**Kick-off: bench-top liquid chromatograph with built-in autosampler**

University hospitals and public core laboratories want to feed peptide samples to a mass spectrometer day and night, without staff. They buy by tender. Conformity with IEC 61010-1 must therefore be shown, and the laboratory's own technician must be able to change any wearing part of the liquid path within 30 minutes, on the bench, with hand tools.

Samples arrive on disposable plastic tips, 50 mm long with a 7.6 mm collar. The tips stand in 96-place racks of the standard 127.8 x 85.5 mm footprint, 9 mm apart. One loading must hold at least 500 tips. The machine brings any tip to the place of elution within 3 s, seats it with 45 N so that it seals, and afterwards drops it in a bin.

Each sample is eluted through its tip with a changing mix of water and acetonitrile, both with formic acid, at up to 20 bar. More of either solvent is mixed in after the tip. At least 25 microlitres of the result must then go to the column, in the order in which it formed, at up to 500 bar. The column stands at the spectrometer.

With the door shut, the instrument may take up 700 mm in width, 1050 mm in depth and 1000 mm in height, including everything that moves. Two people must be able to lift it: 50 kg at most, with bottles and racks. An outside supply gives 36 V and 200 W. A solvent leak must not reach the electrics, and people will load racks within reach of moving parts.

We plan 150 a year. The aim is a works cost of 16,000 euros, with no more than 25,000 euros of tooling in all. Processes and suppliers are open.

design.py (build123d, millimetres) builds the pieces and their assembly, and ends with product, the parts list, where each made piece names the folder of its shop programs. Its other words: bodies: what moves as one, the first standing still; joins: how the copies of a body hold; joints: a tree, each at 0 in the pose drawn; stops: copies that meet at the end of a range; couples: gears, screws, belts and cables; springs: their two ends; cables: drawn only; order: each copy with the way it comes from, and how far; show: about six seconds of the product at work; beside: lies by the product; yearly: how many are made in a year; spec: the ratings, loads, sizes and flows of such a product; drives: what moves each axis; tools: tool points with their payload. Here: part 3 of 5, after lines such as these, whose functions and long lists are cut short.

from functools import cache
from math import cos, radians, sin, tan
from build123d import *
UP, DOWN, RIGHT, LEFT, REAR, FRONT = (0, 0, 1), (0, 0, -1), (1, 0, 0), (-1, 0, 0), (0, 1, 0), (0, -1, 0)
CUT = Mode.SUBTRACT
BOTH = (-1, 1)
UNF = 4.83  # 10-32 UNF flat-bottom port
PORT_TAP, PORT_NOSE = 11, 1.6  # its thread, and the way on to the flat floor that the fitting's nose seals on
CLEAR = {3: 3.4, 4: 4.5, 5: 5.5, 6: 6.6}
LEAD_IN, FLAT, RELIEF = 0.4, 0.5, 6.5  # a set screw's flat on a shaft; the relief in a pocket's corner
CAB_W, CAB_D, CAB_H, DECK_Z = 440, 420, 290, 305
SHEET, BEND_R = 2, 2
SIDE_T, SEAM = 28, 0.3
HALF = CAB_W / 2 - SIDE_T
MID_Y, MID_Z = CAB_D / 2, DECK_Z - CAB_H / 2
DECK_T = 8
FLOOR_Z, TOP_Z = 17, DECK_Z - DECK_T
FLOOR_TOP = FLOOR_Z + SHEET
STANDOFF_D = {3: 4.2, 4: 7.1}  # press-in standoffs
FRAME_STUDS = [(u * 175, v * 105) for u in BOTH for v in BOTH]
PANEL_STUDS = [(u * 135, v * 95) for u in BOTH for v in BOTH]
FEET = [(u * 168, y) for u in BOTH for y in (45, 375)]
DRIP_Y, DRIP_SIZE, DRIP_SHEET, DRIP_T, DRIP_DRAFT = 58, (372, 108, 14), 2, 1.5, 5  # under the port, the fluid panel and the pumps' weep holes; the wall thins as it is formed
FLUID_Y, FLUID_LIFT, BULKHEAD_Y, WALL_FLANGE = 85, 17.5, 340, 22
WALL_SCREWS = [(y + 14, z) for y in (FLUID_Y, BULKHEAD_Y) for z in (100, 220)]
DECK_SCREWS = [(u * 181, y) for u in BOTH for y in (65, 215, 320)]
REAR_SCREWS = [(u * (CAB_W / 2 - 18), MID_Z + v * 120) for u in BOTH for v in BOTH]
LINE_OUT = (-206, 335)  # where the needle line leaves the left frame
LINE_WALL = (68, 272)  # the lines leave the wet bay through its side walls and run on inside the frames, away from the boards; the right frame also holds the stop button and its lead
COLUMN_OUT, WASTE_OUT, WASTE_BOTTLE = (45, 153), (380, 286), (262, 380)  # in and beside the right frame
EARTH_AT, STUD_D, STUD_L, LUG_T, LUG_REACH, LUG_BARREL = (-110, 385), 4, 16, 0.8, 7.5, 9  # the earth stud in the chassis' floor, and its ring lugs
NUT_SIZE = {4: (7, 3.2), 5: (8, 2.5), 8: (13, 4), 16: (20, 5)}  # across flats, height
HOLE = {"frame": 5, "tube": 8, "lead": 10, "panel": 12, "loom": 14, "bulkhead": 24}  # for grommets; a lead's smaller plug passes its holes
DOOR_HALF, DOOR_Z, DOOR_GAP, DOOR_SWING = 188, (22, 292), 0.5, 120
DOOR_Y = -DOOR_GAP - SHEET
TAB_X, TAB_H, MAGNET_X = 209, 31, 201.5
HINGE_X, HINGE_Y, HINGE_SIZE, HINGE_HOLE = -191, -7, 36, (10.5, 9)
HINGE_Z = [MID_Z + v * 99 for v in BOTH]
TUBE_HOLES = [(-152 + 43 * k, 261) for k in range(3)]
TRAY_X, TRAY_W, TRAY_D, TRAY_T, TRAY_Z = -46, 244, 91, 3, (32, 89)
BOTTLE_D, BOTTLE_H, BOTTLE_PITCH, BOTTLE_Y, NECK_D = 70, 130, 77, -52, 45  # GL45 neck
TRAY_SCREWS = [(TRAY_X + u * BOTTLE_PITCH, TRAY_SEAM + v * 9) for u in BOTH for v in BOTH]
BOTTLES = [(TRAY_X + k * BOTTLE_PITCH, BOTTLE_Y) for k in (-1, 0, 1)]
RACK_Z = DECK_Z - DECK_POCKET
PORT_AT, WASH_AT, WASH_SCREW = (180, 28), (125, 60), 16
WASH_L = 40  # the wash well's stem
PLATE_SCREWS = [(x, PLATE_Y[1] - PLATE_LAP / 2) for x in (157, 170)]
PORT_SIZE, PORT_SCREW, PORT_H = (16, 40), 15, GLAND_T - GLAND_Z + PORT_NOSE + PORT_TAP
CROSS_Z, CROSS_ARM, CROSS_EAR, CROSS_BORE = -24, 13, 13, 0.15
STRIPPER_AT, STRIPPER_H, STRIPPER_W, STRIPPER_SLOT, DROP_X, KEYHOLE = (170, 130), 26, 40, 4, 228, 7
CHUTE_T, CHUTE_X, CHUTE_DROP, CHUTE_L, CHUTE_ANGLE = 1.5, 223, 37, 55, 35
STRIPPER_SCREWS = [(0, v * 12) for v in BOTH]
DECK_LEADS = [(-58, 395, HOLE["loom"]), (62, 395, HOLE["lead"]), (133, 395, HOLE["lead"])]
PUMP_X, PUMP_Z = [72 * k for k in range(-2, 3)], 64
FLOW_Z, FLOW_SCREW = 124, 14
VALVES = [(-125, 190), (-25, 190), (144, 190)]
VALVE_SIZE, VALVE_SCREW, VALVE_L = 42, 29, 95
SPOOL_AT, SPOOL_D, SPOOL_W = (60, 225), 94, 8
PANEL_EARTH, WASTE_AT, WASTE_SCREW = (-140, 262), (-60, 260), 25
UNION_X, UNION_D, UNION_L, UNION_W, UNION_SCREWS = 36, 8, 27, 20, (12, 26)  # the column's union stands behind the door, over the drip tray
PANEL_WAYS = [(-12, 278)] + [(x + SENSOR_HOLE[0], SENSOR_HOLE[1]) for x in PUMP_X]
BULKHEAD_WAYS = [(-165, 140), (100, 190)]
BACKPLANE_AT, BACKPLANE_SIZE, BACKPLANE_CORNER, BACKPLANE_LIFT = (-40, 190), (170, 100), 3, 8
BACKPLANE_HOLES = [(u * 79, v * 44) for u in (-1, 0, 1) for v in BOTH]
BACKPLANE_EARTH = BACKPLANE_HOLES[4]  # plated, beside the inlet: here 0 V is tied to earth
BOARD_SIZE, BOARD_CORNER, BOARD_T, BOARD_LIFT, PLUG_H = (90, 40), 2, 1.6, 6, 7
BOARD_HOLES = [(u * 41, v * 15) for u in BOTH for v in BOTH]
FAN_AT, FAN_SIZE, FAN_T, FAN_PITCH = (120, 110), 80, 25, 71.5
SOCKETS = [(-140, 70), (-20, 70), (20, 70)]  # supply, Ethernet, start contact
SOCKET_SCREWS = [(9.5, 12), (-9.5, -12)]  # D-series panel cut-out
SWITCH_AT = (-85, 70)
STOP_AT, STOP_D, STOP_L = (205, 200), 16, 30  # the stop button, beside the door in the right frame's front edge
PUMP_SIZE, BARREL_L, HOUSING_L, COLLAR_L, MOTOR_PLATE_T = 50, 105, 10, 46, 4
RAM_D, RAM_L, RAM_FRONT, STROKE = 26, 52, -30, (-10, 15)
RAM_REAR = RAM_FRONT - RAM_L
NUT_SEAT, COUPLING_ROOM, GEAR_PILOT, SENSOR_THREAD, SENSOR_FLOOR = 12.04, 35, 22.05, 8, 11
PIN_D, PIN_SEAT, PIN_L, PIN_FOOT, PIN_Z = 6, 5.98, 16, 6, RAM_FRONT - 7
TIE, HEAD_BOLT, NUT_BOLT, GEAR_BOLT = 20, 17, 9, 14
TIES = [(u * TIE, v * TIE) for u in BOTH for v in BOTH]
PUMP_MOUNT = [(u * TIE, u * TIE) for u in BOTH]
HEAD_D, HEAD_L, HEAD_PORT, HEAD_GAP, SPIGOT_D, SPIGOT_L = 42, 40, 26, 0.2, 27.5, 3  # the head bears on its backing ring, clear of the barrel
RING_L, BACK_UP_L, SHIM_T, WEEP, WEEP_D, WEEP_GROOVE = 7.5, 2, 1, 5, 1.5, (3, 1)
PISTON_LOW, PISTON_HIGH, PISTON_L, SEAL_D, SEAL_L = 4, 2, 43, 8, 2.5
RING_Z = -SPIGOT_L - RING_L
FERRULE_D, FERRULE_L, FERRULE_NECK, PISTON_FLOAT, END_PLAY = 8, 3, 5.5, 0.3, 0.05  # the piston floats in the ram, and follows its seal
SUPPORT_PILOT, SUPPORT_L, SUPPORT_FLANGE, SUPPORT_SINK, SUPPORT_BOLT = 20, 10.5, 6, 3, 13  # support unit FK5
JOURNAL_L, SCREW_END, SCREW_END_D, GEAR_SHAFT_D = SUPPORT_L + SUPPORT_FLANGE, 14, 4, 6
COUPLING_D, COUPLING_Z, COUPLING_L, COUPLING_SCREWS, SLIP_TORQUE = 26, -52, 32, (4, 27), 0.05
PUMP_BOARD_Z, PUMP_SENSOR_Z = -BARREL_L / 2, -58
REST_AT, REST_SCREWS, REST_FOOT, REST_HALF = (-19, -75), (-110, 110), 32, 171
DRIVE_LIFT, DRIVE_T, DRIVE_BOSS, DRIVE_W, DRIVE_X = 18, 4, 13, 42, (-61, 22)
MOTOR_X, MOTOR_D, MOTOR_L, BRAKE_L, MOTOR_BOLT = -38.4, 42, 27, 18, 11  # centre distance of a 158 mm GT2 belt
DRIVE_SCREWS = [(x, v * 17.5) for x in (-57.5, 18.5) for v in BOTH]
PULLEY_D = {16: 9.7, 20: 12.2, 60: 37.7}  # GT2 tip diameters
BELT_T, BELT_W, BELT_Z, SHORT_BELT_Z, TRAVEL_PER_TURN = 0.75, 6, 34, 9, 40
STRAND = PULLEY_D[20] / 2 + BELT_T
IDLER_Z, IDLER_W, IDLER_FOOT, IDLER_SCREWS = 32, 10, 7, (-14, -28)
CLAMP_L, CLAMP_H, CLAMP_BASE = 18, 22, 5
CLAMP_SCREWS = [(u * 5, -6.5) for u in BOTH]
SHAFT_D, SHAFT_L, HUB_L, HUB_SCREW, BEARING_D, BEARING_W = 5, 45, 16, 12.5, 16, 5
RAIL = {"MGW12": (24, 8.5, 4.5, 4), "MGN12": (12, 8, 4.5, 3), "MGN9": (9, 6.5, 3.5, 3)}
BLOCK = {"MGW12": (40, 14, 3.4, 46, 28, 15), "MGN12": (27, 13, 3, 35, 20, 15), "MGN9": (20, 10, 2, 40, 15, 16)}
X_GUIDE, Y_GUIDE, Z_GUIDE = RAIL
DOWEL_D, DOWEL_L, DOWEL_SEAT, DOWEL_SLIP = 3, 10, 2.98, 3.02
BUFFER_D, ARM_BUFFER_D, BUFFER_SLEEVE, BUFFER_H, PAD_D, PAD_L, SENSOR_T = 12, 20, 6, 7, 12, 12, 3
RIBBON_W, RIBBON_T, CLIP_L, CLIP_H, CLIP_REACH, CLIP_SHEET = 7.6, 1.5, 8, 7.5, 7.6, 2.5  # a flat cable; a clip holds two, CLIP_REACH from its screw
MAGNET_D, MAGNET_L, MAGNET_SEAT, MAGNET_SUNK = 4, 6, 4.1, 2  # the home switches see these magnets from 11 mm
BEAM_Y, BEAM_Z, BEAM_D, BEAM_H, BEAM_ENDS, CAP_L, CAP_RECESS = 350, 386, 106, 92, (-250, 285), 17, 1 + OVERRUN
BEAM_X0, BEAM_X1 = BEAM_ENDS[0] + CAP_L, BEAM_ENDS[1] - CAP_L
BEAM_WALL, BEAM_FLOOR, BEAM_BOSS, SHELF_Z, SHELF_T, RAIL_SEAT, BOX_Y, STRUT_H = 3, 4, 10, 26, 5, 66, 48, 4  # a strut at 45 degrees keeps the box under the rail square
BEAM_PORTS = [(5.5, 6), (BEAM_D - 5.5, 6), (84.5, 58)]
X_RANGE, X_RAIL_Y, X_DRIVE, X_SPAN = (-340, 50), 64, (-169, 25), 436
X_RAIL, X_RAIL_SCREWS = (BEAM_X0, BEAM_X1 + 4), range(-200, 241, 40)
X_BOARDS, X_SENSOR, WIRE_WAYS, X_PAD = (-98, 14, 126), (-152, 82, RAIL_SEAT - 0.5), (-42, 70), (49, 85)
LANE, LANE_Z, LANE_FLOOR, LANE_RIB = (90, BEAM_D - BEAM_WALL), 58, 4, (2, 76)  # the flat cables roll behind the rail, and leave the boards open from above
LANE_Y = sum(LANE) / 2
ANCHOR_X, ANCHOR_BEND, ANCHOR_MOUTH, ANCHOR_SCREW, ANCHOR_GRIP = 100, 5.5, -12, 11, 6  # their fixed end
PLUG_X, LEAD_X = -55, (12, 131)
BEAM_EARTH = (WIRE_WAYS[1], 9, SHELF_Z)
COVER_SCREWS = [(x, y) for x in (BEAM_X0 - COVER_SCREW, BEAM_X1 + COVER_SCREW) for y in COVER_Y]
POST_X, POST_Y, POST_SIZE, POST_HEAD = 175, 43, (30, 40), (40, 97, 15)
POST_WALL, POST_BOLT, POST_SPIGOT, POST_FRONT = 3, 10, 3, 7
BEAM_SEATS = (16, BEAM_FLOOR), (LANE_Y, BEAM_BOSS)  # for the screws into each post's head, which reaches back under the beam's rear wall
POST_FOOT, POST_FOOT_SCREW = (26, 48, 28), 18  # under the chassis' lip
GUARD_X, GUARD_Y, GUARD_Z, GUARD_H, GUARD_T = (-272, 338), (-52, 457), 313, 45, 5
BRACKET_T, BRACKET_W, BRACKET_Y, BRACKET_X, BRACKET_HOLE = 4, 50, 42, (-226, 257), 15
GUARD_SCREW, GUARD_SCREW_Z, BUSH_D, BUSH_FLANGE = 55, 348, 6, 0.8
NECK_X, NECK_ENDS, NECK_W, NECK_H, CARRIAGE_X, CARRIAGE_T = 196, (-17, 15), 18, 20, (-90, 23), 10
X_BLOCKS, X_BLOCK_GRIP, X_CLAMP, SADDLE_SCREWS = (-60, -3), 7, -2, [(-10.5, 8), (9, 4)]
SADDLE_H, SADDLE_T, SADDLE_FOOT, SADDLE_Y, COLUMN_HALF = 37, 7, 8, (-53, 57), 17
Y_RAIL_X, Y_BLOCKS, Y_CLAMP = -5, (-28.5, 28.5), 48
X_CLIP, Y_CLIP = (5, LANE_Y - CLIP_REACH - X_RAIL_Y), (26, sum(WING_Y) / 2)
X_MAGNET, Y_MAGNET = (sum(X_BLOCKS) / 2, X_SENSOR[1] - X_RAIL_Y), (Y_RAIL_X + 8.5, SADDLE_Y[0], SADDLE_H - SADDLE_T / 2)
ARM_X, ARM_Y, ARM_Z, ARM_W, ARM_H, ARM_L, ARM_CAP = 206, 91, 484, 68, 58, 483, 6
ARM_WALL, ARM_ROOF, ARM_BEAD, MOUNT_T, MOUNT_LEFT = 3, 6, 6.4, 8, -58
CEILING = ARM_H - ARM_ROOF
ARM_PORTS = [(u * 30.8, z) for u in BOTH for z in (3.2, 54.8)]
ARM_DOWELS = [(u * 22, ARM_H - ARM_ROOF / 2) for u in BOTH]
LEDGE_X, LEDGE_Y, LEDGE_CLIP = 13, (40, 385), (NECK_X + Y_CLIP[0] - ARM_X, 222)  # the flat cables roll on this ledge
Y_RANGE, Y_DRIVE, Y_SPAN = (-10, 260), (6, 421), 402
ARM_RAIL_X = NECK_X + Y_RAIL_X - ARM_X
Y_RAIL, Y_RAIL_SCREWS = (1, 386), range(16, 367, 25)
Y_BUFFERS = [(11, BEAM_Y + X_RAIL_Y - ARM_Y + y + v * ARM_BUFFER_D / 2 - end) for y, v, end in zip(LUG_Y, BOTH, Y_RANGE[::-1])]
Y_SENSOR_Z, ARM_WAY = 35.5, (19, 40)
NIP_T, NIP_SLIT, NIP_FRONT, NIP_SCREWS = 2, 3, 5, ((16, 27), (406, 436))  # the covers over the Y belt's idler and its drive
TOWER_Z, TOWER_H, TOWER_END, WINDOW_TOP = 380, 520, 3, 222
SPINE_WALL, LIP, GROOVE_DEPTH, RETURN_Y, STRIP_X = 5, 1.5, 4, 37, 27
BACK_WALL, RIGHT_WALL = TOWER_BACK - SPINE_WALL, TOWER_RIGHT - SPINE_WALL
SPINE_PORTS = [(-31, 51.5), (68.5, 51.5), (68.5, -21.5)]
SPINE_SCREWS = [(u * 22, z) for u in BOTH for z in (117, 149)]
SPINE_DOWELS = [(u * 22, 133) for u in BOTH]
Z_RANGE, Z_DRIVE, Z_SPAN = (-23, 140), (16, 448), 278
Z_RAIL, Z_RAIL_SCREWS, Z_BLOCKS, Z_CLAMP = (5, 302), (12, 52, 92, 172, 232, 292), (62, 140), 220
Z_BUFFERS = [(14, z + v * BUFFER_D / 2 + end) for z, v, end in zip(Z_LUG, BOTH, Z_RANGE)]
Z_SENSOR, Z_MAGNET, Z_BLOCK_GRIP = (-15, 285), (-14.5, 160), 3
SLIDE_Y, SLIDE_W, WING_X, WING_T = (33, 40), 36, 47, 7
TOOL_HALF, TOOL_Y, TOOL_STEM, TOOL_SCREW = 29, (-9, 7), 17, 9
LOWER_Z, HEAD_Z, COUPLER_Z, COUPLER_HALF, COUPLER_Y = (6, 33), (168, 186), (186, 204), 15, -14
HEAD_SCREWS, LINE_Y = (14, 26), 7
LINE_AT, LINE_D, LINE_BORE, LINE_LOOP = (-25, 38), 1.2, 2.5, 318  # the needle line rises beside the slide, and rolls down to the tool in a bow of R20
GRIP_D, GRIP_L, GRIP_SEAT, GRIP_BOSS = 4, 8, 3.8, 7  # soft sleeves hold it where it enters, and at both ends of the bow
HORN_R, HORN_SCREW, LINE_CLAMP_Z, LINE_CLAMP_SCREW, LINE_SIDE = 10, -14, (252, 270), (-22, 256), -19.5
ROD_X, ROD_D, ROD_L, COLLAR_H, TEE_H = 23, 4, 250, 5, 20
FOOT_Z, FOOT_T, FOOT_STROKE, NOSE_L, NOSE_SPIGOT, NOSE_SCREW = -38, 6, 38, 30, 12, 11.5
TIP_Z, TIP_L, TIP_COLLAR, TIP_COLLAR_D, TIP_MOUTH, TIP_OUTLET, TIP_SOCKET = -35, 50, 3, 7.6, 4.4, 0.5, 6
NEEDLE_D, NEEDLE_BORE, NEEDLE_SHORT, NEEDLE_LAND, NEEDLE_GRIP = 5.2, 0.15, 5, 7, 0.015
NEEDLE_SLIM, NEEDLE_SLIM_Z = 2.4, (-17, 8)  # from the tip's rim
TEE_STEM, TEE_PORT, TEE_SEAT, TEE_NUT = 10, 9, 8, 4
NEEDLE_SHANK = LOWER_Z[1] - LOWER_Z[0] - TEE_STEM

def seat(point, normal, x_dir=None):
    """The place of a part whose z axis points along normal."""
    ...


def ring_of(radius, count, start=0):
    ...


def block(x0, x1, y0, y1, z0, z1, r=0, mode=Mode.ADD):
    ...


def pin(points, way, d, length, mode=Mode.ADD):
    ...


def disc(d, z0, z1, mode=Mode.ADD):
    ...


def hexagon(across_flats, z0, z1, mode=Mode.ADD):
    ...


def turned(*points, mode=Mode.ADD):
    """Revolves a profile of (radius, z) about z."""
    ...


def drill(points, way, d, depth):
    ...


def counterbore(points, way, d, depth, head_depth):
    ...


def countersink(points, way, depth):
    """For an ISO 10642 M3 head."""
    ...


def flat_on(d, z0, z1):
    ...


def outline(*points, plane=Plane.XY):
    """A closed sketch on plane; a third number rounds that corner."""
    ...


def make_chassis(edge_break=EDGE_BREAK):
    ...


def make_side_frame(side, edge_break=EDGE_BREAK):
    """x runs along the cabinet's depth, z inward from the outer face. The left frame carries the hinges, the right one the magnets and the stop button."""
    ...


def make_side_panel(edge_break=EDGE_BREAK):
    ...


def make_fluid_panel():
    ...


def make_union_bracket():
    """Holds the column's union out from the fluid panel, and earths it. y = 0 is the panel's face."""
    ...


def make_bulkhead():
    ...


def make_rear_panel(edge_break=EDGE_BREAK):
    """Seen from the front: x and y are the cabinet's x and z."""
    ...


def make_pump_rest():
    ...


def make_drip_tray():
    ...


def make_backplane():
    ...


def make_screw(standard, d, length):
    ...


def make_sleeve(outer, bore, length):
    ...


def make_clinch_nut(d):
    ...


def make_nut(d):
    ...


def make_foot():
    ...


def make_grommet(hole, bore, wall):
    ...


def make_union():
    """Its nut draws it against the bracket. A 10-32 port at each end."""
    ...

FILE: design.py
def make_pulley_shaft():
    """Ground to h5, so that it slides through the bearings."""
    with BuildPart() as part:
        disc(SHAFT_D - 0.005, 0, SHAFT_L)
        chamfer(part.edges().filter_by(GeomType.CIRCLE), 0.3)
        flat_on(SHAFT_D, 0, 6)
        flat_on(SHAFT_D, SHAFT_L - 6, SHAFT_L)
    return part.part


def make_idler():
    r = PULLEY_D[20] / 2
    with BuildPart() as part:
        turned((4.05, 0.5), (8, 0.5), (8, 1.5), (r, 1.5), (r, 8.5), (8, 8.5), (8, 9.5), (4.05, 9.5), (4.05, 7), (4.55, 7), (4.55, 3), (4.05, 3))
    return part.part


def make_idler_race():
    with BuildPart() as part:
        turned((2.55, 0), (4, 0), (4, 3.05), (4.5, 3.05), (4.5, 6.95), (4, 6.95), (4, IDLER_W), (2.55, IDLER_W))
    return part.part


def make_belt(x, d, far_d):
    """Round a pulley of d at the origin and one of far_d at x, lying on their tips."""
    def loop(t):
        r, far, lean = d / 2 + t, far_d / 2 + t, (d - far_d) / 2 / x
        u, v, out = lean, (1 - lean ** 2) ** 0.5, x / abs(x)
        with BuildSketch() as plan:
            with BuildLine():
                ThreePointArc((r * u, r * v), (-out * r, 0), (r * u, -r * v))
                Line((r * u, -r * v), (x + far * u, -far * v))
                ThreePointArc((x + far * u, -far * v), (x + out * far, 0), (x + far * u, far * v))
                Line((x + far * u, far * v), (r * u, r * v))
            make_face()
        return plan.sketch

    with BuildPart() as part:
        extrude(loop(BELT_T), BELT_W, dir=UP)
        extrude(loop(0), BELT_W, dir=UP, mode=CUT)
    return part.part


def make_bearing_outer():
    """F625; z = 0 is the flanged face."""
    r = BEARING_D / 2
    with BuildPart() as part:
        turned((6.5, 0), (9, 0), (9, 1), (r, 1), (r, BEARING_W), (6.5, BEARING_W), (6.5, BEARING_W - 0.3), (4.3, BEARING_W - 0.3), (4.3, 0.3), (6.5, 0.3))
    return part.part


def make_motor(length):
    with BuildPart() as part:
        turned((2.55, -2), (8, -2), (8, 0), (MOTOR_D / 2, 0), (MOTOR_D / 2, MOTOR_L - 8), (17, MOTOR_L - 8), (17, length), (0, length), (0, 18), (15.3, 18), (15.3, 6), (2.55, 6))
        drill([(x - MOTOR_X, y, 0) for x, y in motor_screws()], UP, 3, 5)
    return part.part


def make_motor_rotor():
    with BuildPart() as part:
        disc(SHAFT_D, -20, 6.1)
        disc(30, 6.1, 17.9)
        flat_on(SHAFT_D, -20, -12)
    return part.part


def make_sensor():
    with BuildPart() as part:
        block(-5, 15, -4, 4, 0, SENSOR_T, r=1)
        countersink([(0, 0, SENSOR_T)], DOWN, SENSOR_T)
    return part.part


def make_collar():
    with BuildPart() as part:
        disc(10, 0, COLLAR_H)
        disc(ROD_D, 0, COLLAR_H, CUT)
        drill([(0, 0, COLLAR_H / 2)], FRONT, 3, 5)
    return part.part


def make_needle():
    """Screwed in until its end seals on the tee's stem; its flange stays clear of the block.
    No shoulder meets the tip: Z wedges the land into the tip's cone, just over the bed, and a tip 0.05 wider only seats 0.6 further on.
    45 N press the land on at 6.5 MPa, against 20 bar, and 29 N strip it. Above the land the needle is slim, and leaves 190 microlitres open to the air."""
    top, bore, slim = TIP_Z - LOWER_Z[0], NEEDLE_BORE / 2, NEEDLE_SLIM / 2
    slope, end, (low, high) = (TIP_MOUTH - TIP_OUTLET) / 2 / (TIP_L - TIP_SOCKET), top - TIP_L + NEEDLE_SHORT, NEEDLE_SLIM_Z
    last = TIP_OUTLET / 2 + slope * NEEDLE_SHORT + NEEDLE_GRIP
    with BuildPart() as part:
        turned((bore, NEEDLE_SHANK), (3, NEEDLE_SHANK), (3, -0.5), (4, -0.5), (4, -4), (NEEDLE_D / 2, -4), (NEEDLE_D / 2, top + high + 4), (slim, top + high),
               (slim, top + low), (last + slope * NEEDLE_LAND, end + NEEDLE_LAND), (last, end), (bore, end))
    return part.part


def make_needle_tee():
    """Solvents A and B first meet here. Their capillaries fill the two ports down to the cross bore, and 0.3 microlitres lie between there and the needle."""
    ports = [(u * TEE_PORT, 0, TEE_H + TEE_NUT) for u in BOTH]
    with BuildPart() as part:
        block(-14, 14, -7, 7, 0, TEE_H, r=4)
        disc(6, -TEE_STEM, 0)
        disc(6.1, TEE_H - 5, TEE_H, CUT)
        pin(ports, DOWN, 5, TEE_NUT)
        drill(ports, DOWN, 0.4, TEE_H + TEE_NUT - TEE_SEAT + NEEDLE_BORE)
        drill([(-TEE_PORT, 0, TEE_SEAT)], RIGHT, NEEDLE_BORE, 2 * TEE_PORT)
        disc(NEEDLE_BORE, -TEE_STEM, TEE_SEAT, CUT)
    return part.part


def make_plug():
    with BuildPart() as part:
        turned((0, 8), (8, 8), (8, 0), (10, 0), (10, -3), (8.5, -3), (8.5, -26), (5, -38), (0, -38))
    return part.part


def make_tube_clip():
    with BuildPart() as part:
        block(-4, 4, -4, 4, 0, 6, r=1)
        drill([(0, -4, 3.5)], REAR, 2.5, 8)
    return part.part


def make_ball_screw():
    """6 x 1; z = 0 is the collar's face on the support unit's inner rings."""
    nut, end = -JOURNAL_L - 4, -JOURNAL_L - SCREW_END
    with BuildPart() as part:
        turned((0, 51), (3, 51), (3, 2), (4, 2), (4, 0), (2.5, 0), (2.5, nut), (SCREW_END_D / 2, nut), (SCREW_END_D / 2, end), (0, end))
        flat_on(SCREW_END_D, end, nut - 1)
    return part.part


def make_support():
    """FK5; z = 0 is the flange's face, and the pilot points along +z."""
    with BuildPart() as part:
        disc(34, -SUPPORT_FLANGE, 0)
        block(-13, 13, -13, 13, -SUPPORT_FLANGE, 0, mode=Mode.INTERSECT)
        disc(SUPPORT_PILOT - 0.02, 0, SUPPORT_L)
        disc(9.1, -SUPPORT_FLANGE, SUPPORT_L, CUT)
        disc(12.1, 0, SUPPORT_L - 1, CUT)
        counterbore([(x, y, -SUPPORT_FLANGE) for x, y in ring_of(SUPPORT_BOLT, 4, 45)], UP, 3, SUPPORT_FLANGE, SUPPORT_SINK)
    return part.part


def make_support_rings():
    """The inner rings of its two angular-contact bearings and its collar, which lie face to face."""
    with BuildPart() as part:
        disc(9, -SUPPORT_FLANGE, SUPPORT_L)
        disc(12, 0.03, SUPPORT_L - 1.03)
        disc(SHAFT_D, -SUPPORT_FLANGE, SUPPORT_L, CUT)
    return part.part


def make_ball_nut():
    with BuildPart() as part:
        disc(24, -3.5, 0)
        block(-8, 8, -12, 12, -3.5, 0, mode=Mode.INTERSECT)
        disc(12, 0, 11.5)
        disc(6.06, -3.5, 11.5, CUT)
        drill([(0, v * NUT_BOLT, 0) for v in BOTH], DOWN, CLEAR[3], 3.5)
    return part.part


def make_coupling():
    r, gear, screw = COUPLING_D / 2, GEAR_SHAFT_D / 2, SCREW_END_D / 2
    with BuildPart() as part:
        turned((gear, 0), (r, 0), (r, 16), (r - 0.5, 16), (r - 0.5, 22), (r, 22), (r, COUPLING_L), (screw, COUPLING_L), (screw, 16), (gear, 16))
        drill([(0, 0, z) for z in COUPLING_SCREWS], REAR, 3, r)
    return part.part


def make_gear_motor():
    with BuildPart() as part:
        turned((3.05, 2), (11, 2), (11, 0), (18, 0), (18, -35), (0, -35), (0, -12), (9.2, -12), (9.2, -7), (3.05, -7))
        with BuildSketch(Plane.XY.offset(-35)) as stator:
            RectangleRounded(42, 42, 5, rotation=45)  # its flats face the tie bolts
        extrude(stator.sketch, -34)
        disc(30, -81, -69)
        drill([(x, y, 0) for x, y in ring_of(GEAR_BOLT, 4)], DOWN, 3, 6)
    return part.part


def make_gear_shaft():
    with BuildPart() as part:
        disc(GEAR_SHAFT_D, -7.1, 17)
        flat_on(GEAR_SHAFT_D, 5, 17)
        disc(18, -11.9, -7.1)
    return part.part


def make_piston(d):
    """z = 0 is the ram's face. The ferrule's back bears on the floor of the ram's pocket."""
    r, neck, back = FERRULE_D / 2, FERRULE_NECK / 2, -FERRULE_L - END_PLAY
    with BuildPart() as part:
        turned((0, back), (1, back), (r, back + 0.1), (r, -END_PLAY), (neck, -END_PLAY), (neck, 2.5), (d / 2, 2.5), (d / 2, PISTON_L - 0.3), (d / 2 - 0.3, PISTON_L), (0, PISTON_L))
    return part.part


def make_seal(d):
    """A U-ring, open toward +z."""
    inner, outer, heel, lip, flare = d / 2, SEAL_D / 2, 1.2, 0.6, 0.2
    with BuildPart() as part:
        turned((inner, 0), (outer, 0), (outer, heel), (outer + flare, SEAL_L - lip), (outer + flare, SEAL_L), (outer + flare - lip, SEAL_L), (outer - lip, heel),
               (inner + lip, heel), (inner - flare + lip, SEAL_L), (inner - flare, SEAL_L), (inner - flare, SEAL_L - lip), (inner, heel))
    return part.part


def make_back_up(d):
    return make_sleeve(SEAL_D - 0.02, d + 0.06, BACK_UP_L)


def make_pressure_sensor():
    with BuildPart() as part:
        disc(6.5, -SENSOR_FLOOR, -7)
        disc(SENSOR_THREAD, -7, 0.5)
        hexagon(14, 0.5, 6)
        disc(13, 6, 23)
    return part.part


def make_fitting():
    with BuildPart() as part:
        disc(3.4, -PORT_TAP - PORT_NOSE, 0)
        disc(UNF, 0.8 - PORT_TAP, 2)
        hexagon(6.35, 2, 8)
        disc(0.8, -PORT_TAP - PORT_NOSE, 8, CUT)
    return part.part

def make_cross():
    """With its four fittings, and an ear."""
    with BuildPart() as part:
        disc(14, 0, 8)
        block(0, CROSS_EAR + 3.5, -3.5, 3.5, 0, 3, r=3)
        for x, y in ring_of(1, 4, 45):
            pin([(0, 0, 4)], (x, y, 0), 5, CROSS_ARM)
        for x, y in ring_of(CROSS_ARM, 4, 45)[:2]:
            drill([(x, y, 4)], (-x, -y, 0), CROSS_BORE, 2 * CROSS_ARM)
        drill([(CROSS_EAR, 0, 0)], UP, CLEAR[3], 3)
    return part.part


def make_flow_sensor():
    with BuildPart() as part:
        block(-18, 18, -7, 7, 0, 16, r=2)
        block(-18, 18, 0, 15, 0, 3, r=2)
        pin([(-24, 0, 10)], RIGHT, 6, 48)
        drill([(u * FLOW_SCREW, 11, 0) for u in BOTH], UP, CLEAR[3], 3)
    return part.part


def valve_ports(count):
    """The mouths of a valve's fittings, which lean 45 degrees out from the stator, and the way each points."""
    return [((22 * x, 22 * y, 42), (x, y, 1)) for x, y in ring_of(1, count, 90)]


def make_valve(count, plugged=(), centre=False):
    """With its fittings, and a blanking plug in each port that is plugged. A selector has one more port, at the centre."""
    half = VALVE_SIZE / 2
    with BuildPart() as part:
        block(-half, half, -half, half, -VALVE_L, 0, r=2)
        block(-half - 2, half + 2, -VALVE_SCREW - 6, VALVE_SCREW + 6, 0, 4, r=4)
        turned((0, 4), (17, 4), (17, 31), (10, 38), (0, 38))
        for mouth, way in valve_ports(count):
            pin([mouth], -Vector(way), 5, 13)
        turned((0, -30), (4.05, -30), (4.05, 14), (8.1, 14), (8.1, 22), (0, 22), mode=CUT)
        for k, (mouth, way) in enumerate(valve_ports(count)):
            plug_length = 13 * (k in plugged)
            drill([Vector(mouth) - Vector(way).normalized() * plug_length], -Vector(way), 0.8, 24 - plug_length)
        drill([(x, y, 22) for x, y in ring_of(5, count, 90)], UP, 1, 3.6)
        if centre:
            disc(5, 38, 46)
            disc(0.8, 22, 46, CUT)
        drill([(0, v * VALVE_SCREW, 0) for v in BOTH], UP, CLEAR[4], 4)
    return part.part


def make_valve_rotor(count, centre=False):
    with BuildPart() as part:
        disc(8, -29.9, 14.1)
        disc(16, 14.1, 22)
        with BuildSketch(Plane.XY.offset(22)) as grooves:
            if centre:
                with Locations((0, 2.5)):
                    SlotCenterToCenter(5, 1, rotation=90)
            else:
                with PolarLocations(5 * cos(radians(180 / count)), {12: 4, 6: 3}[count], 90 + 180 / count):
                    SlotCenterToCenter(10 * sin(radians(180 / count)), 1, rotation=90)
        extrude(grooves.sketch, -0.5, mode=CUT)
    return part.part


def make_waste_pump():
    with BuildPart() as part:
        block(-WASTE_SCREW - 5, WASTE_SCREW + 5, -8, 8, 0, 3, r=3)
        block(-18, 18, -14, 14, 0, 34, r=4)
        pin([(u * 8, 0, 34) for u in BOTH], UP, 4, 8)
        drill([(u * WASTE_SCREW, 0, 0) for u in BOTH], UP, CLEAR[3], 3)
    return part.part


def make_fan():
    half = FAN_SIZE / 2
    with BuildPart() as part:
        block(-half, half, -half, half, 0, FAN_T, r=4)
        disc(FAN_SIZE - 4, 0, FAN_T, CUT)
        disc(32, 0, FAN_T - 2)
        with PolarLocations(26, 7):
            with Locations(Location((0, 0, FAN_T / 2), (50, 0, 0))):
                Box(22, 20, 1)
        block(-half, half, -2, 2, 0, 2)
        drill([(x - FAN_AT[0], z - FAN_AT[1], 0) for x, z in fan_screws()], UP, 4, 10)
    return part.part


def make_socket(rj45=False):
    """A D-series panel connector behind its panel; z points inward."""
    with BuildPart() as part:
        block(-13, 13, -15.5, 15.5, 0, 4, r=3)
        disc(23.6, -3, 24)
        if rj45:
            for z0, z1 in ((-3, 9.5), (11.5, 24)):
                block(-5.95, 5.95, -3.4, 3.4, z0, z1, mode=CUT)
                block(-3, 3, 0, 6, z0, z1, mode=CUT)
        else:
            disc(16, -3, 10, CUT)
        drill([(u, v, 0) for u, v in SOCKET_SCREWS], UP, 3, 4)
    return part.part


def make_switch():
    with BuildPart() as part:
        block(-10.5, 10.5, -7.5, 7.5, 0, 2)
        block(-9.5, 9.5, -6.35, 6.35, -11, 0)
        block(-10, 10, -2, 2, -3.5, -SHEET)
        block(-3.9, 3.9, -2.4, 2.4, -17.1, -11)
        extrude(outline((-8.3, 2), (8.3, 2), (8.3, 5.1), (-8.3, 3), plane=Plane.XZ), 5, both=True)
    return part.part


def make_stop_button():
    """z = 0 is the face of the sheet that its nut draws it against."""
    r = STOP_D / 2
    with BuildPart() as part:
        turned((0, -STOP_L), (r, -STOP_L), (r, 0), (r + 2, 0), (r + 2, 3), (7, 3), (7, 10), (14, 13), (14, 19), (12, 21), (0, 21))
    return part.part


# ---------------------------------------------------------------- patterns and places

def hinge_holes(side):
    return [(HINGE_X + side * HINGE_HOLE[0], z + v * HINGE_HOLE[1]) for z in HINGE_Z for v in BOTH]


def fan_screws():
    return [(FAN_AT[0] + u * FAN_PITCH / 2, FAN_AT[1] + v * FAN_PITCH / 2) for u in BOTH for v in BOTH]


def motor_screws():
    return [(MOTOR_X + x, y) for x, y in ring_of(MOTOR_BOLT, 3)]


def block_holes(size):
    """Along and across the rail."""
    return [(u * BLOCK[size][5] / 2, v * BLOCK[size][4] / 2) for u in BOTH for v in BOTH]


def facing_front(x, y, z):
    return seat((x, y, z), FRONT, RIGHT)


REST_Y = FLUID_Y + SHEET - REST_AT[1]
SIDES = [seat((side * CAB_W / 2, MID_Y, MID_Z), (-side, 0, 0), (0, -side, 0)) for side in BOTH]
PUMPS = [facing_front(x, FLUID_Y + SHEET, PUMP_Z) for x in PUMP_X]
HOUSINGS = [pump * Pos(Z=-BARREL_L) for pump in PUMPS]
SUPPORTS = [housing * Pos(Z=-HOUSING_L) for housing in HOUSINGS]
GEAR_FACES = [support * Pos(Z=-COLLAR_L - MOTOR_PLATE_T) for support in SUPPORTS]
SEAL_SEATS = (Pos(Z=RING_Z), Pos(Z=BACK_UP_L - SPIGOT_L))  # the second seal, and the main one
VALVE_SEATS = [facing_front(x, FLUID_Y, z) for x, z in VALVES]
FLOW_SEATS = [facing_front(x, FLUID_Y, FLOW_Z) for x in PUMP_X]
SPOOL, WASTE = (facing_front(x, FLUID_Y, z) for x, z in (SPOOL_AT, WASTE_AT))
BACKPLANE = seat((BACKPLANE_AT[0], BULKHEAD_Y + BACKPLANE_LIFT, BACKPLANE_AT[1]), REAR, LEFT)
STOP_SEAT = facing_front(STOP_AT[0], 0, STOP_AT[1])
PORT, WASH = Pos(*PORT_AT, TOP_Z), Pos(*WASH_AT, DECK_Z)
CROSS = PORT * seat((-PORT_SIZE[0] / 2, 0, CROSS_Z), LEFT, REAR)
FITTINGS = [pump * seat((0, HEAD_D / 2, HEAD_PORT), REAR) for pump in PUMPS]
FITTINGS += [PORT * seat((0, 0, -PORT_H), DOWN), WASH * seat((0, 0, -WASH_L), DOWN)]
UNION = seat((UNION_X, *COLUMN_OUT), RIGHT)
UNION_FITTINGS = [UNION * seat((0, 0, side * UNION_L / 2), (0, 0, side)) for side in BOTH]
RIMS = [Pos(x, y, TRAY_Z[0] + TRAY_T + BOTTLE_H) for x, y in BOTTLES] + [Pos(*WASTE_BOTTLE, BOTTLE_H)]
BEAM = Pos(0, BEAM_Y, BEAM_Z)
POSTS = [Pos(u * POST_X, BEAM_Y + POST_Y, RACK_Z) for u in BOTH]
POST_FEET = [Pos(u * POST_X, BEAM_Y + POST_Y, TOP_Z - SHEET) * Rot(Z=90 - 90 * u) for u in BOTH]
ANCHOR = BEAM * Pos(ANCHOR_X, LANE_Y, LANE_Z)
CARRIAGE = BEAM * Pos(NECK_X, X_RAIL_Y, RAIL_SEAT + BLOCK[X_GUIDE][1])
SADDLE = CARRIAGE * Pos(Z=NECK_H)
ARM = Pos(ARM_X, ARM_Y, ARM_Z)
TOWER = Pos(*PORT_AT, TOWER_Z)
X_TRACK = BEAM * Pos(0, X_RAIL_Y, RAIL_SEAT)
Y_TRACK = ARM * seat((ARM_RAIL_X, 0, CEILING), DOWN, REAR)
Z_TRACK = TOWER * seat((0, BACK_WALL, 0), FRONT, UP)
DRIVES = [BEAM * Pos(*X_DRIVE, SHELF_Z), ARM * seat((*Y_DRIVE, CEILING), DOWN, FRONT), TOWER * seat((RIGHT_WALL, *Z_DRIVE), LEFT, DOWN)]
SPANS = (X_SPAN, Y_SPAN, Z_SPAN)
IDLERS = [drive * Pos(span) for drive, span in zip(DRIVES, SPANS)]
MOTORS = [drive * Pos(MOTOR_X, 0, DRIVE_LIFT + DRIVE_T) for drive in DRIVES]
BEARINGS = [drive * place for drive in DRIVES for place in (Pos(Z=DRIVE_LIFT - 1), seat((0, 0, DRIVE_LIFT + DRIVE_BOSS + 1), DOWN))]
PINIONS, WHEELS = ([drive * seat((x, 0, DRIVE_LIFT - 1), DOWN, LEFT) for drive in DRIVES] for x in (MOTOR_X, 0))
PULLEYS = [drive * Pos(Z=DRIVE_LIFT + DRIVE_BOSS + 1) for drive in DRIVES]
CLAMPS = [CARRIAGE * seat((X_CLAMP, X_DRIVE[1] + STRAND - X_RAIL_Y, 0), DOWN, RIGHT),
          SADDLE * seat((ARM_X + Y_DRIVE[0] - STRAND - NECK_X, Y_CLAMP, SADDLE_H - SADDLE_T), DOWN, REAR),
          TOWER * seat((WING_X, Z_DRIVE[0] + STRAND, Z_CLAMP), LEFT, DOWN)]
BOARDS = [BEAM * Pos(x, X_DRIVE[1], SHELF_Z + BOARD_LIFT) * Rot(Z=180) for x in X_BOARDS]
BOARDS += [pump * seat((0, PUMP_SIZE / 2 + BOARD_LIFT, PUMP_BOARD_Z), REAR, DOWN) for pump in PUMPS]
SENSORS = [BEAM * seat(X_SENSOR, UP, LEFT), ARM * seat((ARM_RAIL_X, 0, Y_SENSOR_Z), REAR, RIGHT), TOWER * seat((Z_SENSOR[0], BACK_WALL, Z_SENSOR[1]), FRONT, UP)]
SENSORS += [pump * seat((PUMP_SIZE / 2, 0, PUMP_SENSOR_Z), RIGHT, UP) for pump in PUMPS]
BUFFERS = [ARM * seat((x, y, CEILING), DOWN) for x, y in Y_BUFFERS] + [TOWER * seat((x, BACK_WALL, z), FRONT) for x, z in Z_BUFFERS]
MAGNETS = [CARRIAGE * seat((*X_MAGNET, MAGNET_SUNK), DOWN), SADDLE * seat(Y_MAGNET, REAR), TOWER * seat((Z_MAGNET[0], SLIDE_Y[1] - MAGNET_SUNK, Z_MAGNET[1]), REAR)]
PINS = [pump * seat((PIN_FOOT, 0, PIN_Z), RIGHT) for pump in PUMPS]
STRIPPER = Pos(*STRIPPER_AT, DECK_Z + CHUTE_T)
WASHERS = [seat((x, BEAM_Y + BRACKET_Y + v * GUARD_SCREW, GUARD_SCREW_Z), (side, 0, 0)) for x, side in zip(GUARD_X, BOTH) for v in BOTH]
COLLARS = [TOWER * Pos(u * ROD_X, 0, LOWER_Z[1]) for u in BOTH]
CLIP = BEAM * facing_front(BEAM_ENDS[0] + 9, 0, 6)
RIBBON_CLIPS = [CARRIAGE * seat((*X_CLIP, CLIP_SHEET), UP, RIGHT), SADDLE * seat((*Y_CLIP, SADDLE_H - SADDLE_T), DOWN, REAR), ARM * seat((*LEDGE_CLIP, CLIP_SHEET), UP, FRONT)]
DOWELS = [ARM * seat((x, -DOWEL_L / 2, z), REAR) for x, z in ARM_DOWELS] + [TOWER * seat((x, BACK_WALL, z), REAR) for x, z in SPINE_DOWELS]
PADS = [BEAM * seat((x + side * (PAD_L + 1), *X_PAD), (-side, 0, 0)) for x, side in zip((BEAM_X0, BEAM_X1), BOTH)]
HORN = TOWER * Pos(*LINE_AT)
GRIPS = [TOWER * Pos(*p) for p in ((*LINE_AT, 2), (*LINE_AT, LINE_CLAMP_Z[1] - GRIP_L), (0, LINE_Y, COUPLER_Z[1] - GRIP_L))]
# On the chassis' stud the supply's earth has a nut of its own. Over that lie the leads to the backplane, the beam and the fluid panel.
STUDS = [Pos(*EARTH_AT, FLOOR_Z), seat((PANEL_EARTH[0], FLUID_Y, PANEL_EARTH[1]), REAR, DOWN)]
BONDS_Z = SHEET + LUG_T + NUT_SIZE[STUD_D][1]
LUGS = [STUDS[0] * Pos(Z=SHEET) * Rot(Z=180), *(STUDS[0] * Pos(Z=BONDS_Z + k * LUG_T) * Rot(Z=90 * k - 90) for k in range(3)), STUDS[1] * Pos(Z=SHEET), BEAM * Pos(*BEAM_EARTH)]
EARTH_NUTS = [LUGS[k] * Pos(Z=LUG_T) for k in (0, 3, 4)]
BOARD_LUG = BACKPLANE * Pos(*BACKPLANE_EARTH, BOARD_T) * Rot(Z=-90)


def screws(frame, points, normal):
    return [frame * seat(p, normal) for p in points]


HERE = Pos()
# Every screw: its standard, its size, and where the heads bear
SCREWS = {
    "Foot screw": ("ISO4762", 4, 10, screws(HERE, [(x, y, FLOOR_Z - 6) for x, y in FEET], DOWN)),
    "Rest screw": ("ISO7380", 4, 6, screws(HERE, [(x, REST_Y + REST_FOOT, FLOOR_TOP + SHEET) for x in REST_SCREWS], UP)),
    "Wall screw": ("ISO7380", 4, 8, [seat((side * HALF, y, z), (side, 0, 0)) for y, z in WALL_SCREWS for side in BOTH]),
    "Frame screw": ("ISO7380", 4, 8, [side * seat((u, v, 0), DOWN) for side in SIDES for u, v in FRAME_STUDS]),
    "Panel screw": ("ISO7380", 4, 8, [side * seat((u, v, 0), DOWN) for side in SIDES for u, v in PANEL_STUDS]),
    "Rear screw": ("ISO7380", 3, 8, screws(HERE, [(x, CAB_D + SHEET, z) for x, z in REAR_SCREWS], REAR)),
    "Fan screw": ("ISO7380", 4, 8, screws(HERE, [(x, CAB_D + SHEET, z) for x, z in fan_screws()], REAR)),
    "Socket screw": ("ISO7380", 3, 8, screws(HERE, [(x + u, CAB_D + SHEET, z + v) for x, z in SOCKETS for u, v in SOCKET_SCREWS], REAR)),
    "Backplane screw": ("ISO7380", 3, 6, screws(BACKPLANE, [(*p, BOARD_T + LUG_T * (p == BACKPLANE_EARTH)) for p in BACKPLANE_HOLES], UP)),
    "Deck screw": ("ISO4762", 4, 8, screws(HERE, [(x, y, DECK_Z - 4.2) for x, y in DECK_SCREWS], UP)),
    "Plate screw": ("ISO7380", 3, 8, screws(HERE, [(x, y, DECK_Z) for x, y in PLATE_SCREWS], UP)),
    "Port screw": ("ISO4762", 4, 12, screws(PORT, [(0, v * PORT_SCREW, DECK_T - 4.2) for v in BOTH], UP)),
    "Cross screw": ("ISO4762", 3, 10, [CROSS * Pos(CROSS_EAR, 0, 3)]),
    "Wash screw": ("ISO7380", 4, 16, screws(WASH, [(u * WASH_SCREW, 0, 8) for u in BOTH], UP)),
    "Stripper screw": ("ISO7380", 4, 10, screws(STRIPPER, [(u, v, SHEET) for u, v in STRIPPER_SCREWS], UP)),
    "Hinge screw": ("ISO10642", 3, 12, screws(HERE, [(x, HINGE_Y, z) for x, z in hinge_holes(-1)], FRONT)),
    "Door screw": ("ISO10642", 3, 8, screws(HERE, [(x, HINGE_Y, z) for x, z in hinge_holes(1)], FRONT)),
    "Tray screw": ("ISO7380", 4, 8, screws(HERE, [(x, DOOR_Y - TRAY_T, z) for x, z in TRAY_SCREWS], FRONT)),
    "Valve screw": ("ISO7380", 4, 8, [valve * Pos(0, v * VALVE_SCREW, 4) for valve in VALVE_SEATS for v in BOTH]),
    "Flow sensor screw": ("ISO7380", 3, 8, [sensor * Pos(u * FLOW_SCREW, 11, 3) for sensor in FLOW_SEATS for u in BOTH]),
    "Waste pump screw": ("ISO7380", 3, 8, [WASTE * Pos(u * WASTE_SCREW, 0, 3) for u in BOTH]),
    "Union bracket screw": ("ISO7380", 4, 8, screws(HERE, [(UNION_X + u, FLUID_Y - SHEET, COLUMN_OUT[1]) for u in UNION_SCREWS], FRONT)),
    "Spool screw": ("ISO7380", 4, 16, [SPOOL * Pos(Z=SPOOL_W + 3)]),
    "Nut screw": ("ISO4762", 3, 10, [pump * seat((0, v * NUT_BOLT, RAM_REAR - 3.5), DOWN) for pump in PUMPS for v in BOTH]),
    "Keeper screw": ("ISO7380", 3, 6, [pump * Pos(0, v * NUT_BOLT, RAM_FRONT + SHIM_T) for pump in PUMPS for v in BOTH]),
    "Support screw": ("ISO4762", 3, 8, [support * seat((x, y, SUPPORT_SINK - SUPPORT_FLANGE), DOWN) for support in SUPPORTS for x, y in ring_of(SUPPORT_BOLT, 4, 45)]),
    "Gearbox screw": ("ISO4762", 3, 8, [face * Pos(x, y, MOTOR_PLATE_T) for face in GEAR_FACES for x, y in ring_of(GEAR_BOLT, 4)]),
    "Tie bolt": ("ISO4762", 4, 70, [face * seat((u, v, 0), DOWN) for face in GEAR_FACES for u, v in TIES]),
    "Coupling screw, thread lock": ("ISO4026", 3, 6, [housing * seat((0, d / 2 - FLAT + 6, COUPLING_Z + z), REAR)
                                                      for housing in HOUSINGS for z, d in zip(COUPLING_SCREWS, (GEAR_SHAFT_D, SCREW_END_D))]),
    "Pump screw": ("ISO7380", 4, 8, [pump * Pos(u, v, SHEET) for pump in PUMPS for u, v in PUMP_MOUNT]),
    "Barrel screw": ("ISO4762", 4, 35, [pump * seat((REST_AT[0], PUMP_SIZE / 2 - 19, REST_AT[1]), REAR) for pump in PUMPS]),
    "Head bolt": ("ISO4762", 4, 50, [pump * Pos(u * HEAD_BOLT, 0, HEAD_L) for pump in PUMPS for u in BOTH]),
    "Board screw": ("ISO7380", 3, 6, [board * Pos(u, v, BOARD_T) for board in BOARDS for u, v in BOARD_HOLES]),
    "Sensor screw": ("ISO10642", 3, 8, [sensor * Pos(Z=SENSOR_T) for sensor in SENSORS]),
    "Post foot screw": ("ISO4762", 5, 12, [foot * seat((HALF - POST_X, v * POST_FOOT_SCREW, -POST_FOOT[2] / 2), RIGHT) for foot in POST_FEET for v in BOTH]),
    "Post bolt": ("ISO4762", 6, 110, [foot * seat((0, v * POST_BOLT, -POST_FOOT[2]), DOWN) for foot in POST_FEET for v in BOTH]),
    "Beam screw": ("ISO4762", 6, 16, screws(BEAM, [(u * POST_X, *BEAM_SEATS[0]) for u in BOTH], UP)),
    "Rear beam screw": ("ISO4762", 6, 20, screws(BEAM, [(u * POST_X, *BEAM_SEATS[1]) for u in BOTH], UP)),
    "Beam cap screw": ("ISO4762", 4, 20, [BEAM * seat((x - side * 6, y, z), (side, 0, 0)) for x, side in zip(BEAM_ENDS, BOTH) for y, z in BEAM_PORTS]),
    "Beam cover screw": ("TAPPING", 2.9, 9.5, screws(BEAM, [(x, y, BEAM_H + SHEET) for x, y in COVER_SCREWS], UP)),
    "Anchor screw": ("ISO4762", 3, 10, [ANCHOR * Pos(ANCHOR_SCREW, 0, ANCHOR_GRIP)]),
    "Earth screw": ("ISO7380", 4, 8, [LUGS[-1] * Pos(Z=LUG_T)]),
    "Nip cover screw": ("TAPPING", 2.9, 13, screws(ARM, [(ARM_W / 2, y, ARM_BEAD / 2) for pair in NIP_SCREWS for y in pair], RIGHT)),
    "Horn screw": ("TAPPING", 2.9, 9.5, [HORN * Pos(0, HORN_SCREW, TOWER_END)]),
    "Line clamp screw": ("ISO4762", 3, 8, screws(TOWER, [(LINE_CLAMP_SCREW[0], BACK_WALL - 4, LINE_CLAMP_SCREW[1])], FRONT)),
    "Clip screw": ("TAPPING", 2.9, 9.5, [clip * seat((0, 0, -CLIP_SHEET), DOWN) for clip in RIBBON_CLIPS]),
    "Bracket screw": ("ISO7380", 4, 8, screws(BEAM, [(x, BRACKET_Y + v * BRACKET_HOLE, -BRACKET_T) for x in BRACKET_X for v in BOTH], DOWN)),
    "Guard screw": ("ISO7380", 4, 10, [washer * Pos(Z=BUSH_FLANGE) for washer in WASHERS]),
    "Motor screw, thread lock": ("ISO7380", 3, 8, [drive * seat((x, y, DRIVE_LIFT), DOWN) for drive in DRIVES for x, y in motor_screws()]),
    "Pulley screw, thread lock": ("ISO4026", 3, 4, [hub * seat((0, SHAFT_D / 2 - FLAT + 4, HUB_SCREW), REAR) for hubs in zip(PINIONS, WHEELS, PULLEYS) for hub in hubs]),
    "Drive screw": ("ISO4762", 3, 10, [drive * Pos(x, y, DRIVE_LIFT + DRIVE_T) for drive in DRIVES for x, y in DRIVE_SCREWS]),
    "Idler screw, thread lock": ("ISO4762", 5, 20, [idler * Pos(Z=IDLER_Z + IDLER_W) for idler in IDLERS]),
    "Tension screw, thread lock": ("ISO4762", 4, 12, [idler * Pos(x, 0, IDLER_FOOT) for idler in IDLERS for x in IDLER_SCREWS]),
    "Clamp screw": ("ISO4762", 3, 10, [clamp * Pos(x, y, CLAMP_BASE) for clamp in CLAMPS for x, y in CLAMP_SCREWS]),
    "X rail screw": ("ISO4762", 4, 10, [X_TRACK * Pos(x, 0, RAIL[X_GUIDE][1] - RAIL[X_GUIDE][2]) for x in X_RAIL_SCREWS]),
    "Y rail screw": ("ISO4762", 3, 8, [Y_TRACK * Pos(y, 0, RAIL[Y_GUIDE][1] - RAIL[Y_GUIDE][2]) for y in Y_RAIL_SCREWS]),
    "Z rail screw": ("ISO4762", 3, 8, [Z_TRACK * Pos(z, 0, RAIL[Z_GUIDE][1] - RAIL[Z_GUIDE][2]) for z in Z_RAIL_SCREWS]),
    "X block screw": ("ISO4762", 3, 10, [CARRIAGE * Pos(x + u, v, X_BLOCK_GRIP) for x in X_BLOCKS for u, v in block_holes(X_GUIDE)]),
    "Y block screw": ("ISO4762", 3, 10, screws(SADDLE, [(Y_RAIL_X + v, y + u, SADDLE_H - SADDLE_T) for y in Y_BLOCKS for u, v in block_holes(Y_GUIDE)], DOWN)),
    "Z block screw": ("ISO4762", 3, 6, screws(TOWER, [(v, SLIDE_Y[1] - Z_BLOCK_GRIP, z + u) for z in Z_BLOCKS for u, v in block_holes(Z_GUIDE)], FRONT)),
    "Saddle screw": ("ISO4762", 5, 20, screws(SADDLE, [(x, 0, grip) for x, grip in SADDLE_SCREWS], UP)),
    "Buffer screw": ("ISO7380", 4, 12, [buffer * Pos(Z=BUFFER_H) for buffer in BUFFERS]),
    "Mount screw": ("ISO4762", 3, 12, screws(ARM, [(x, 3.5 - MOUNT_T, z) for x, z in ARM_PORTS], FRONT)),
    "Arm cap screw": ("ISO7380", 3, 12, screws(ARM, [(x, ARM_L + ARM_CAP, z) for x, z in ARM_PORTS], REAR)),
    "Spine screw": ("ISO4762", 4, 12, screws(TOWER, [(x, BACK_WALL, z) for x, z in SPINE_SCREWS], FRONT)),
    "Tower frame screw": ("ISO7380", 3, 10, screws(TOWER, [(x, y, 0) for x, y in SPINE_PORTS], DOWN)),
    "Tower cap screw": ("ISO10642", 3, 10, screws(TOWER, [(x, y, TOWER_H) for x, y in SPINE_PORTS], UP)),
    "Needle block screw": ("ISO4762", 4, 45, screws(TOWER, [(u * TOOL_SCREW, TOOL_Y[0] + 4, sum(LOWER_Z) / 2) for u in BOTH], FRONT)),
    "Tool coupling screw": ("ISO4762", 4, 50, screws(TOWER, [(u * TOOL_SCREW, COUPLER_Y + 4, sum(COUPLER_Z) / 2) for u in BOTH], FRONT)),
    "Tool head screw": ("ISO4762", 4, 25, screws(TOWER, [(0, y, HEAD_Z[0]) for y in HEAD_SCREWS], DOWN)),
    "Nose screw": ("ISO10642", 3, 12, screws(TOWER, [(u * NOSE_SCREW, 0, FOOT_Z + FOOT_T) for u in BOTH], UP)),
    "Collar screw, thread lock": ("ISO4026", 3, 3, [collar * seat((0, -ROD_D / 2 - 3, COLLAR_H / 2), FRONT) for collar in COLLARS]),
}
# Every set of self-clinching nuts, named after its screws: the way from the head to the nut, and the sheets that carry them
NUTS = {
    "Foot": (6 + SHEET, "Chassis"), "Rest": (2 * SHEET, "Chassis"), "Deck": (DECK_T - 4.2 + SHEET, "Chassis"), "Wall": (2 * SHEET + SEAM, "Fluid panel", "Bulkhead"),
    "Valve": (4 + SHEET, "Fluid panel"), "Flow sensor": (3 + SHEET, "Fluid panel"), "Waste pump": (3 + SHEET, "Fluid panel"), "Union bracket": (2 * SHEET, "Fluid panel"),
    "Spool": (SPOOL_W + 3 + SHEET, "Fluid panel"), "Barrel": (PUMP_SIZE - 19 + SHEET, "Pump rest"), "Rear": (2 * SHEET, "Left frame", "Right frame"),
    "Hinge": (SHEET - HINGE_Y, "Left frame"), "Door": (-DOOR_GAP - HINGE_Y, "Door"), "Tray": (TRAY_T + SHEET, "Door"),
}
# Every grommet: its hole, bore and wall, and its places; but for the door's
GROMMETS = {
    "Door grommet": (HOLE["tube"], 6.6, SHEET, screws(HERE, [(x, DOOR_Y, z) for x, z in TUBE_HOLES], REAR)),
    "Line grommet": (HOLE["tube"], 6.6, SHEET, [seat((-HALF, *LINE_WALL), RIGHT), *screws(HERE, [(HALF, *LINE_WALL), (HALF, *COLUMN_OUT), (CAB_W / 2, *WASTE_OUT), (CAB_W / 2, *COLUMN_OUT)], LEFT)]),
    "Frame grommet": (HOLE["frame"], 3, SHEET, [seat((*LINE_OUT, DECK_Z), DOWN)]),
    "Panel grommet": (HOLE["panel"], 10, SHEET, screws(HERE, [(x, FLUID_Y, z) for x, z in PANEL_WAYS], REAR)),
    "Bulkhead grommet": (HOLE["bulkhead"], 18, SHEET, screws(HERE, [(x, BULKHEAD_Y, z) for x, z in BULKHEAD_WAYS], REAR)),
    "Supply grommet": (HOLE["loom"], 11, DECK_T, [Pos(*DECK_LEADS[0][:2], TOP_Z)]),
    "Deck grommet": (HOLE["lead"], 6, DECK_T, [Pos(x, y, TOP_Z) for x, y, _ in DECK_LEADS[1:]]),
    "Beam grommet": (HOLE["lead"], 6, BEAM_FLOOR, [BEAM * Pos(x, POST_Y) for x in LEAD_X]),
    "Shelf grommet": (HOLE["loom"], 12, SHELF_T, [BEAM * Pos(x, X_DRIVE[1], SHELF_Z - SHELF_T) for x in WIRE_WAYS]),
    "Tower grommet": (HOLE["panel"], 9, MOUNT_T + SPINE_WALL, [ARM * facing_front(ARM_WAY[0], 0, ARM_WAY[1])]),
}


def lot(piece, places):
    return [place * piece for place in places]


def screw_lot(name):
    *size, places = SCREWS[name]
    return lot(make_screw(*size), places)


def nut_places(name):
    return [screw * seat((0, 0, -NUTS[name][0]), DOWN) for screw in SCREWS[f"{name} screw"][3]]


def nut_lot(name):
    return lot(make_clinch_nut(SCREWS[f"{name} screw"][1]), nut_places(name))


def grommet_lot(name):
    *size, places = GROMMETS[name]
    return lot(make_grommet(*size), places)


if __name__ == "__main__":
    assembly = Compound(children=[
        HERE * make_chassis(),  # Chassis-1
        *lot(make_foot(), [Pos(x, y, FLOOR_Z) for x, y in FEET]),  # Foot

        SIDES[0] * make_side_frame(-1),  # Left frame-1
        SIDES[1] * make_side_frame(1),  # Right frame-1
        *lot(make_side_panel(), SIDES),  # Side panel
        *lot(make_sleeve(STANDOFF_D[4], 4, SIDE_T), [side * seat((u, v, SIDE_T + SHEET), DOWN) for side in SIDES for u, v in FRAME_STUDS]),  # Frame standoff
        *lot(make_sleeve(STANDOFF_D[4], 4, SIDE_T), [side * seat((u, v, SIDE_T + SHEET), DOWN) for side in SIDES for u, v in PANEL_STUDS]),  # Panel standoff
        *lot(make_sleeve(10, 0, 3), screws(HERE, [(MAGNET_X, -DOOR_GAP, z) for z in HINGE_Z], REAR)),  # Door magnet
        Pos(Y=FLUID_Y) * make_fluid_panel(),  # Fluid panel-1
        Pos(Y=BULKHEAD_Y) * make_bulkhead(),  # Bulkhead-1
        facing_front(0, CAB_D + SHEET, 0) * make_rear_panel(),  # Rear panel-1
        Pos(0, REST_Y, FLOOR_TOP) * make_pump_rest(),  # Pump rest-1
        Pos(0, DRIP_Y, FLOOR_TOP) * make_drip_tray(),  # Drip tray-1
        *lot(make_sleeve(STANDOFF_D[3], 3, BACKPLANE_LIFT), [BACKPLANE * Pos(u, v, -BACKPLANE_LIFT) for u, v in BACKPLANE_HOLES]),  # Backplane standoff
        BACKPLANE * make_backplane(),  # Backplane-1
        facing_front(FAN_AT[0], CAB_D, FAN_AT[1]) * make_fan(),  # Fan-1
        facing_front(SOCKETS[0][0], CAB_D, SOCKETS[0][1]) * make_socket(),  # Supply socket-1
        facing_front(SOCKETS[1][0], CAB_D, SOCKETS[1][1]) * make_socket(rj45=True),  # Ethernet socket-1
        facing_front(SOCKETS[2][0], CAB_D, SOCKETS[2][1]) * make_socket(),  # Start socket-1
        seat((SWITCH_AT[0], CAB_D + SHEET, SWITCH_AT[1]), REAR, RIGHT) * make_switch(),  # Power switch-1
        STOP_SEAT * make_stop_button(),  # Stop button-1
        STOP_SEAT * seat((0, 0, -SHEET), DOWN, REAR) * make_nut(STOP_D),  # Stop nut-1
        Pos(UNION_X, FLUID_Y, COLUMN_OUT[1]) * make_union_bracket(),  # Union bracket-1
        UNION * make_union(),  # Column union-1
        UNION * seat((0, 0, -SHEET), DOWN) * make_nut(UNION_D),  # Union nut-1
        *lot(make_sleeve(STUD_D, 0, STUD_L), STUDS),  # Earth stud
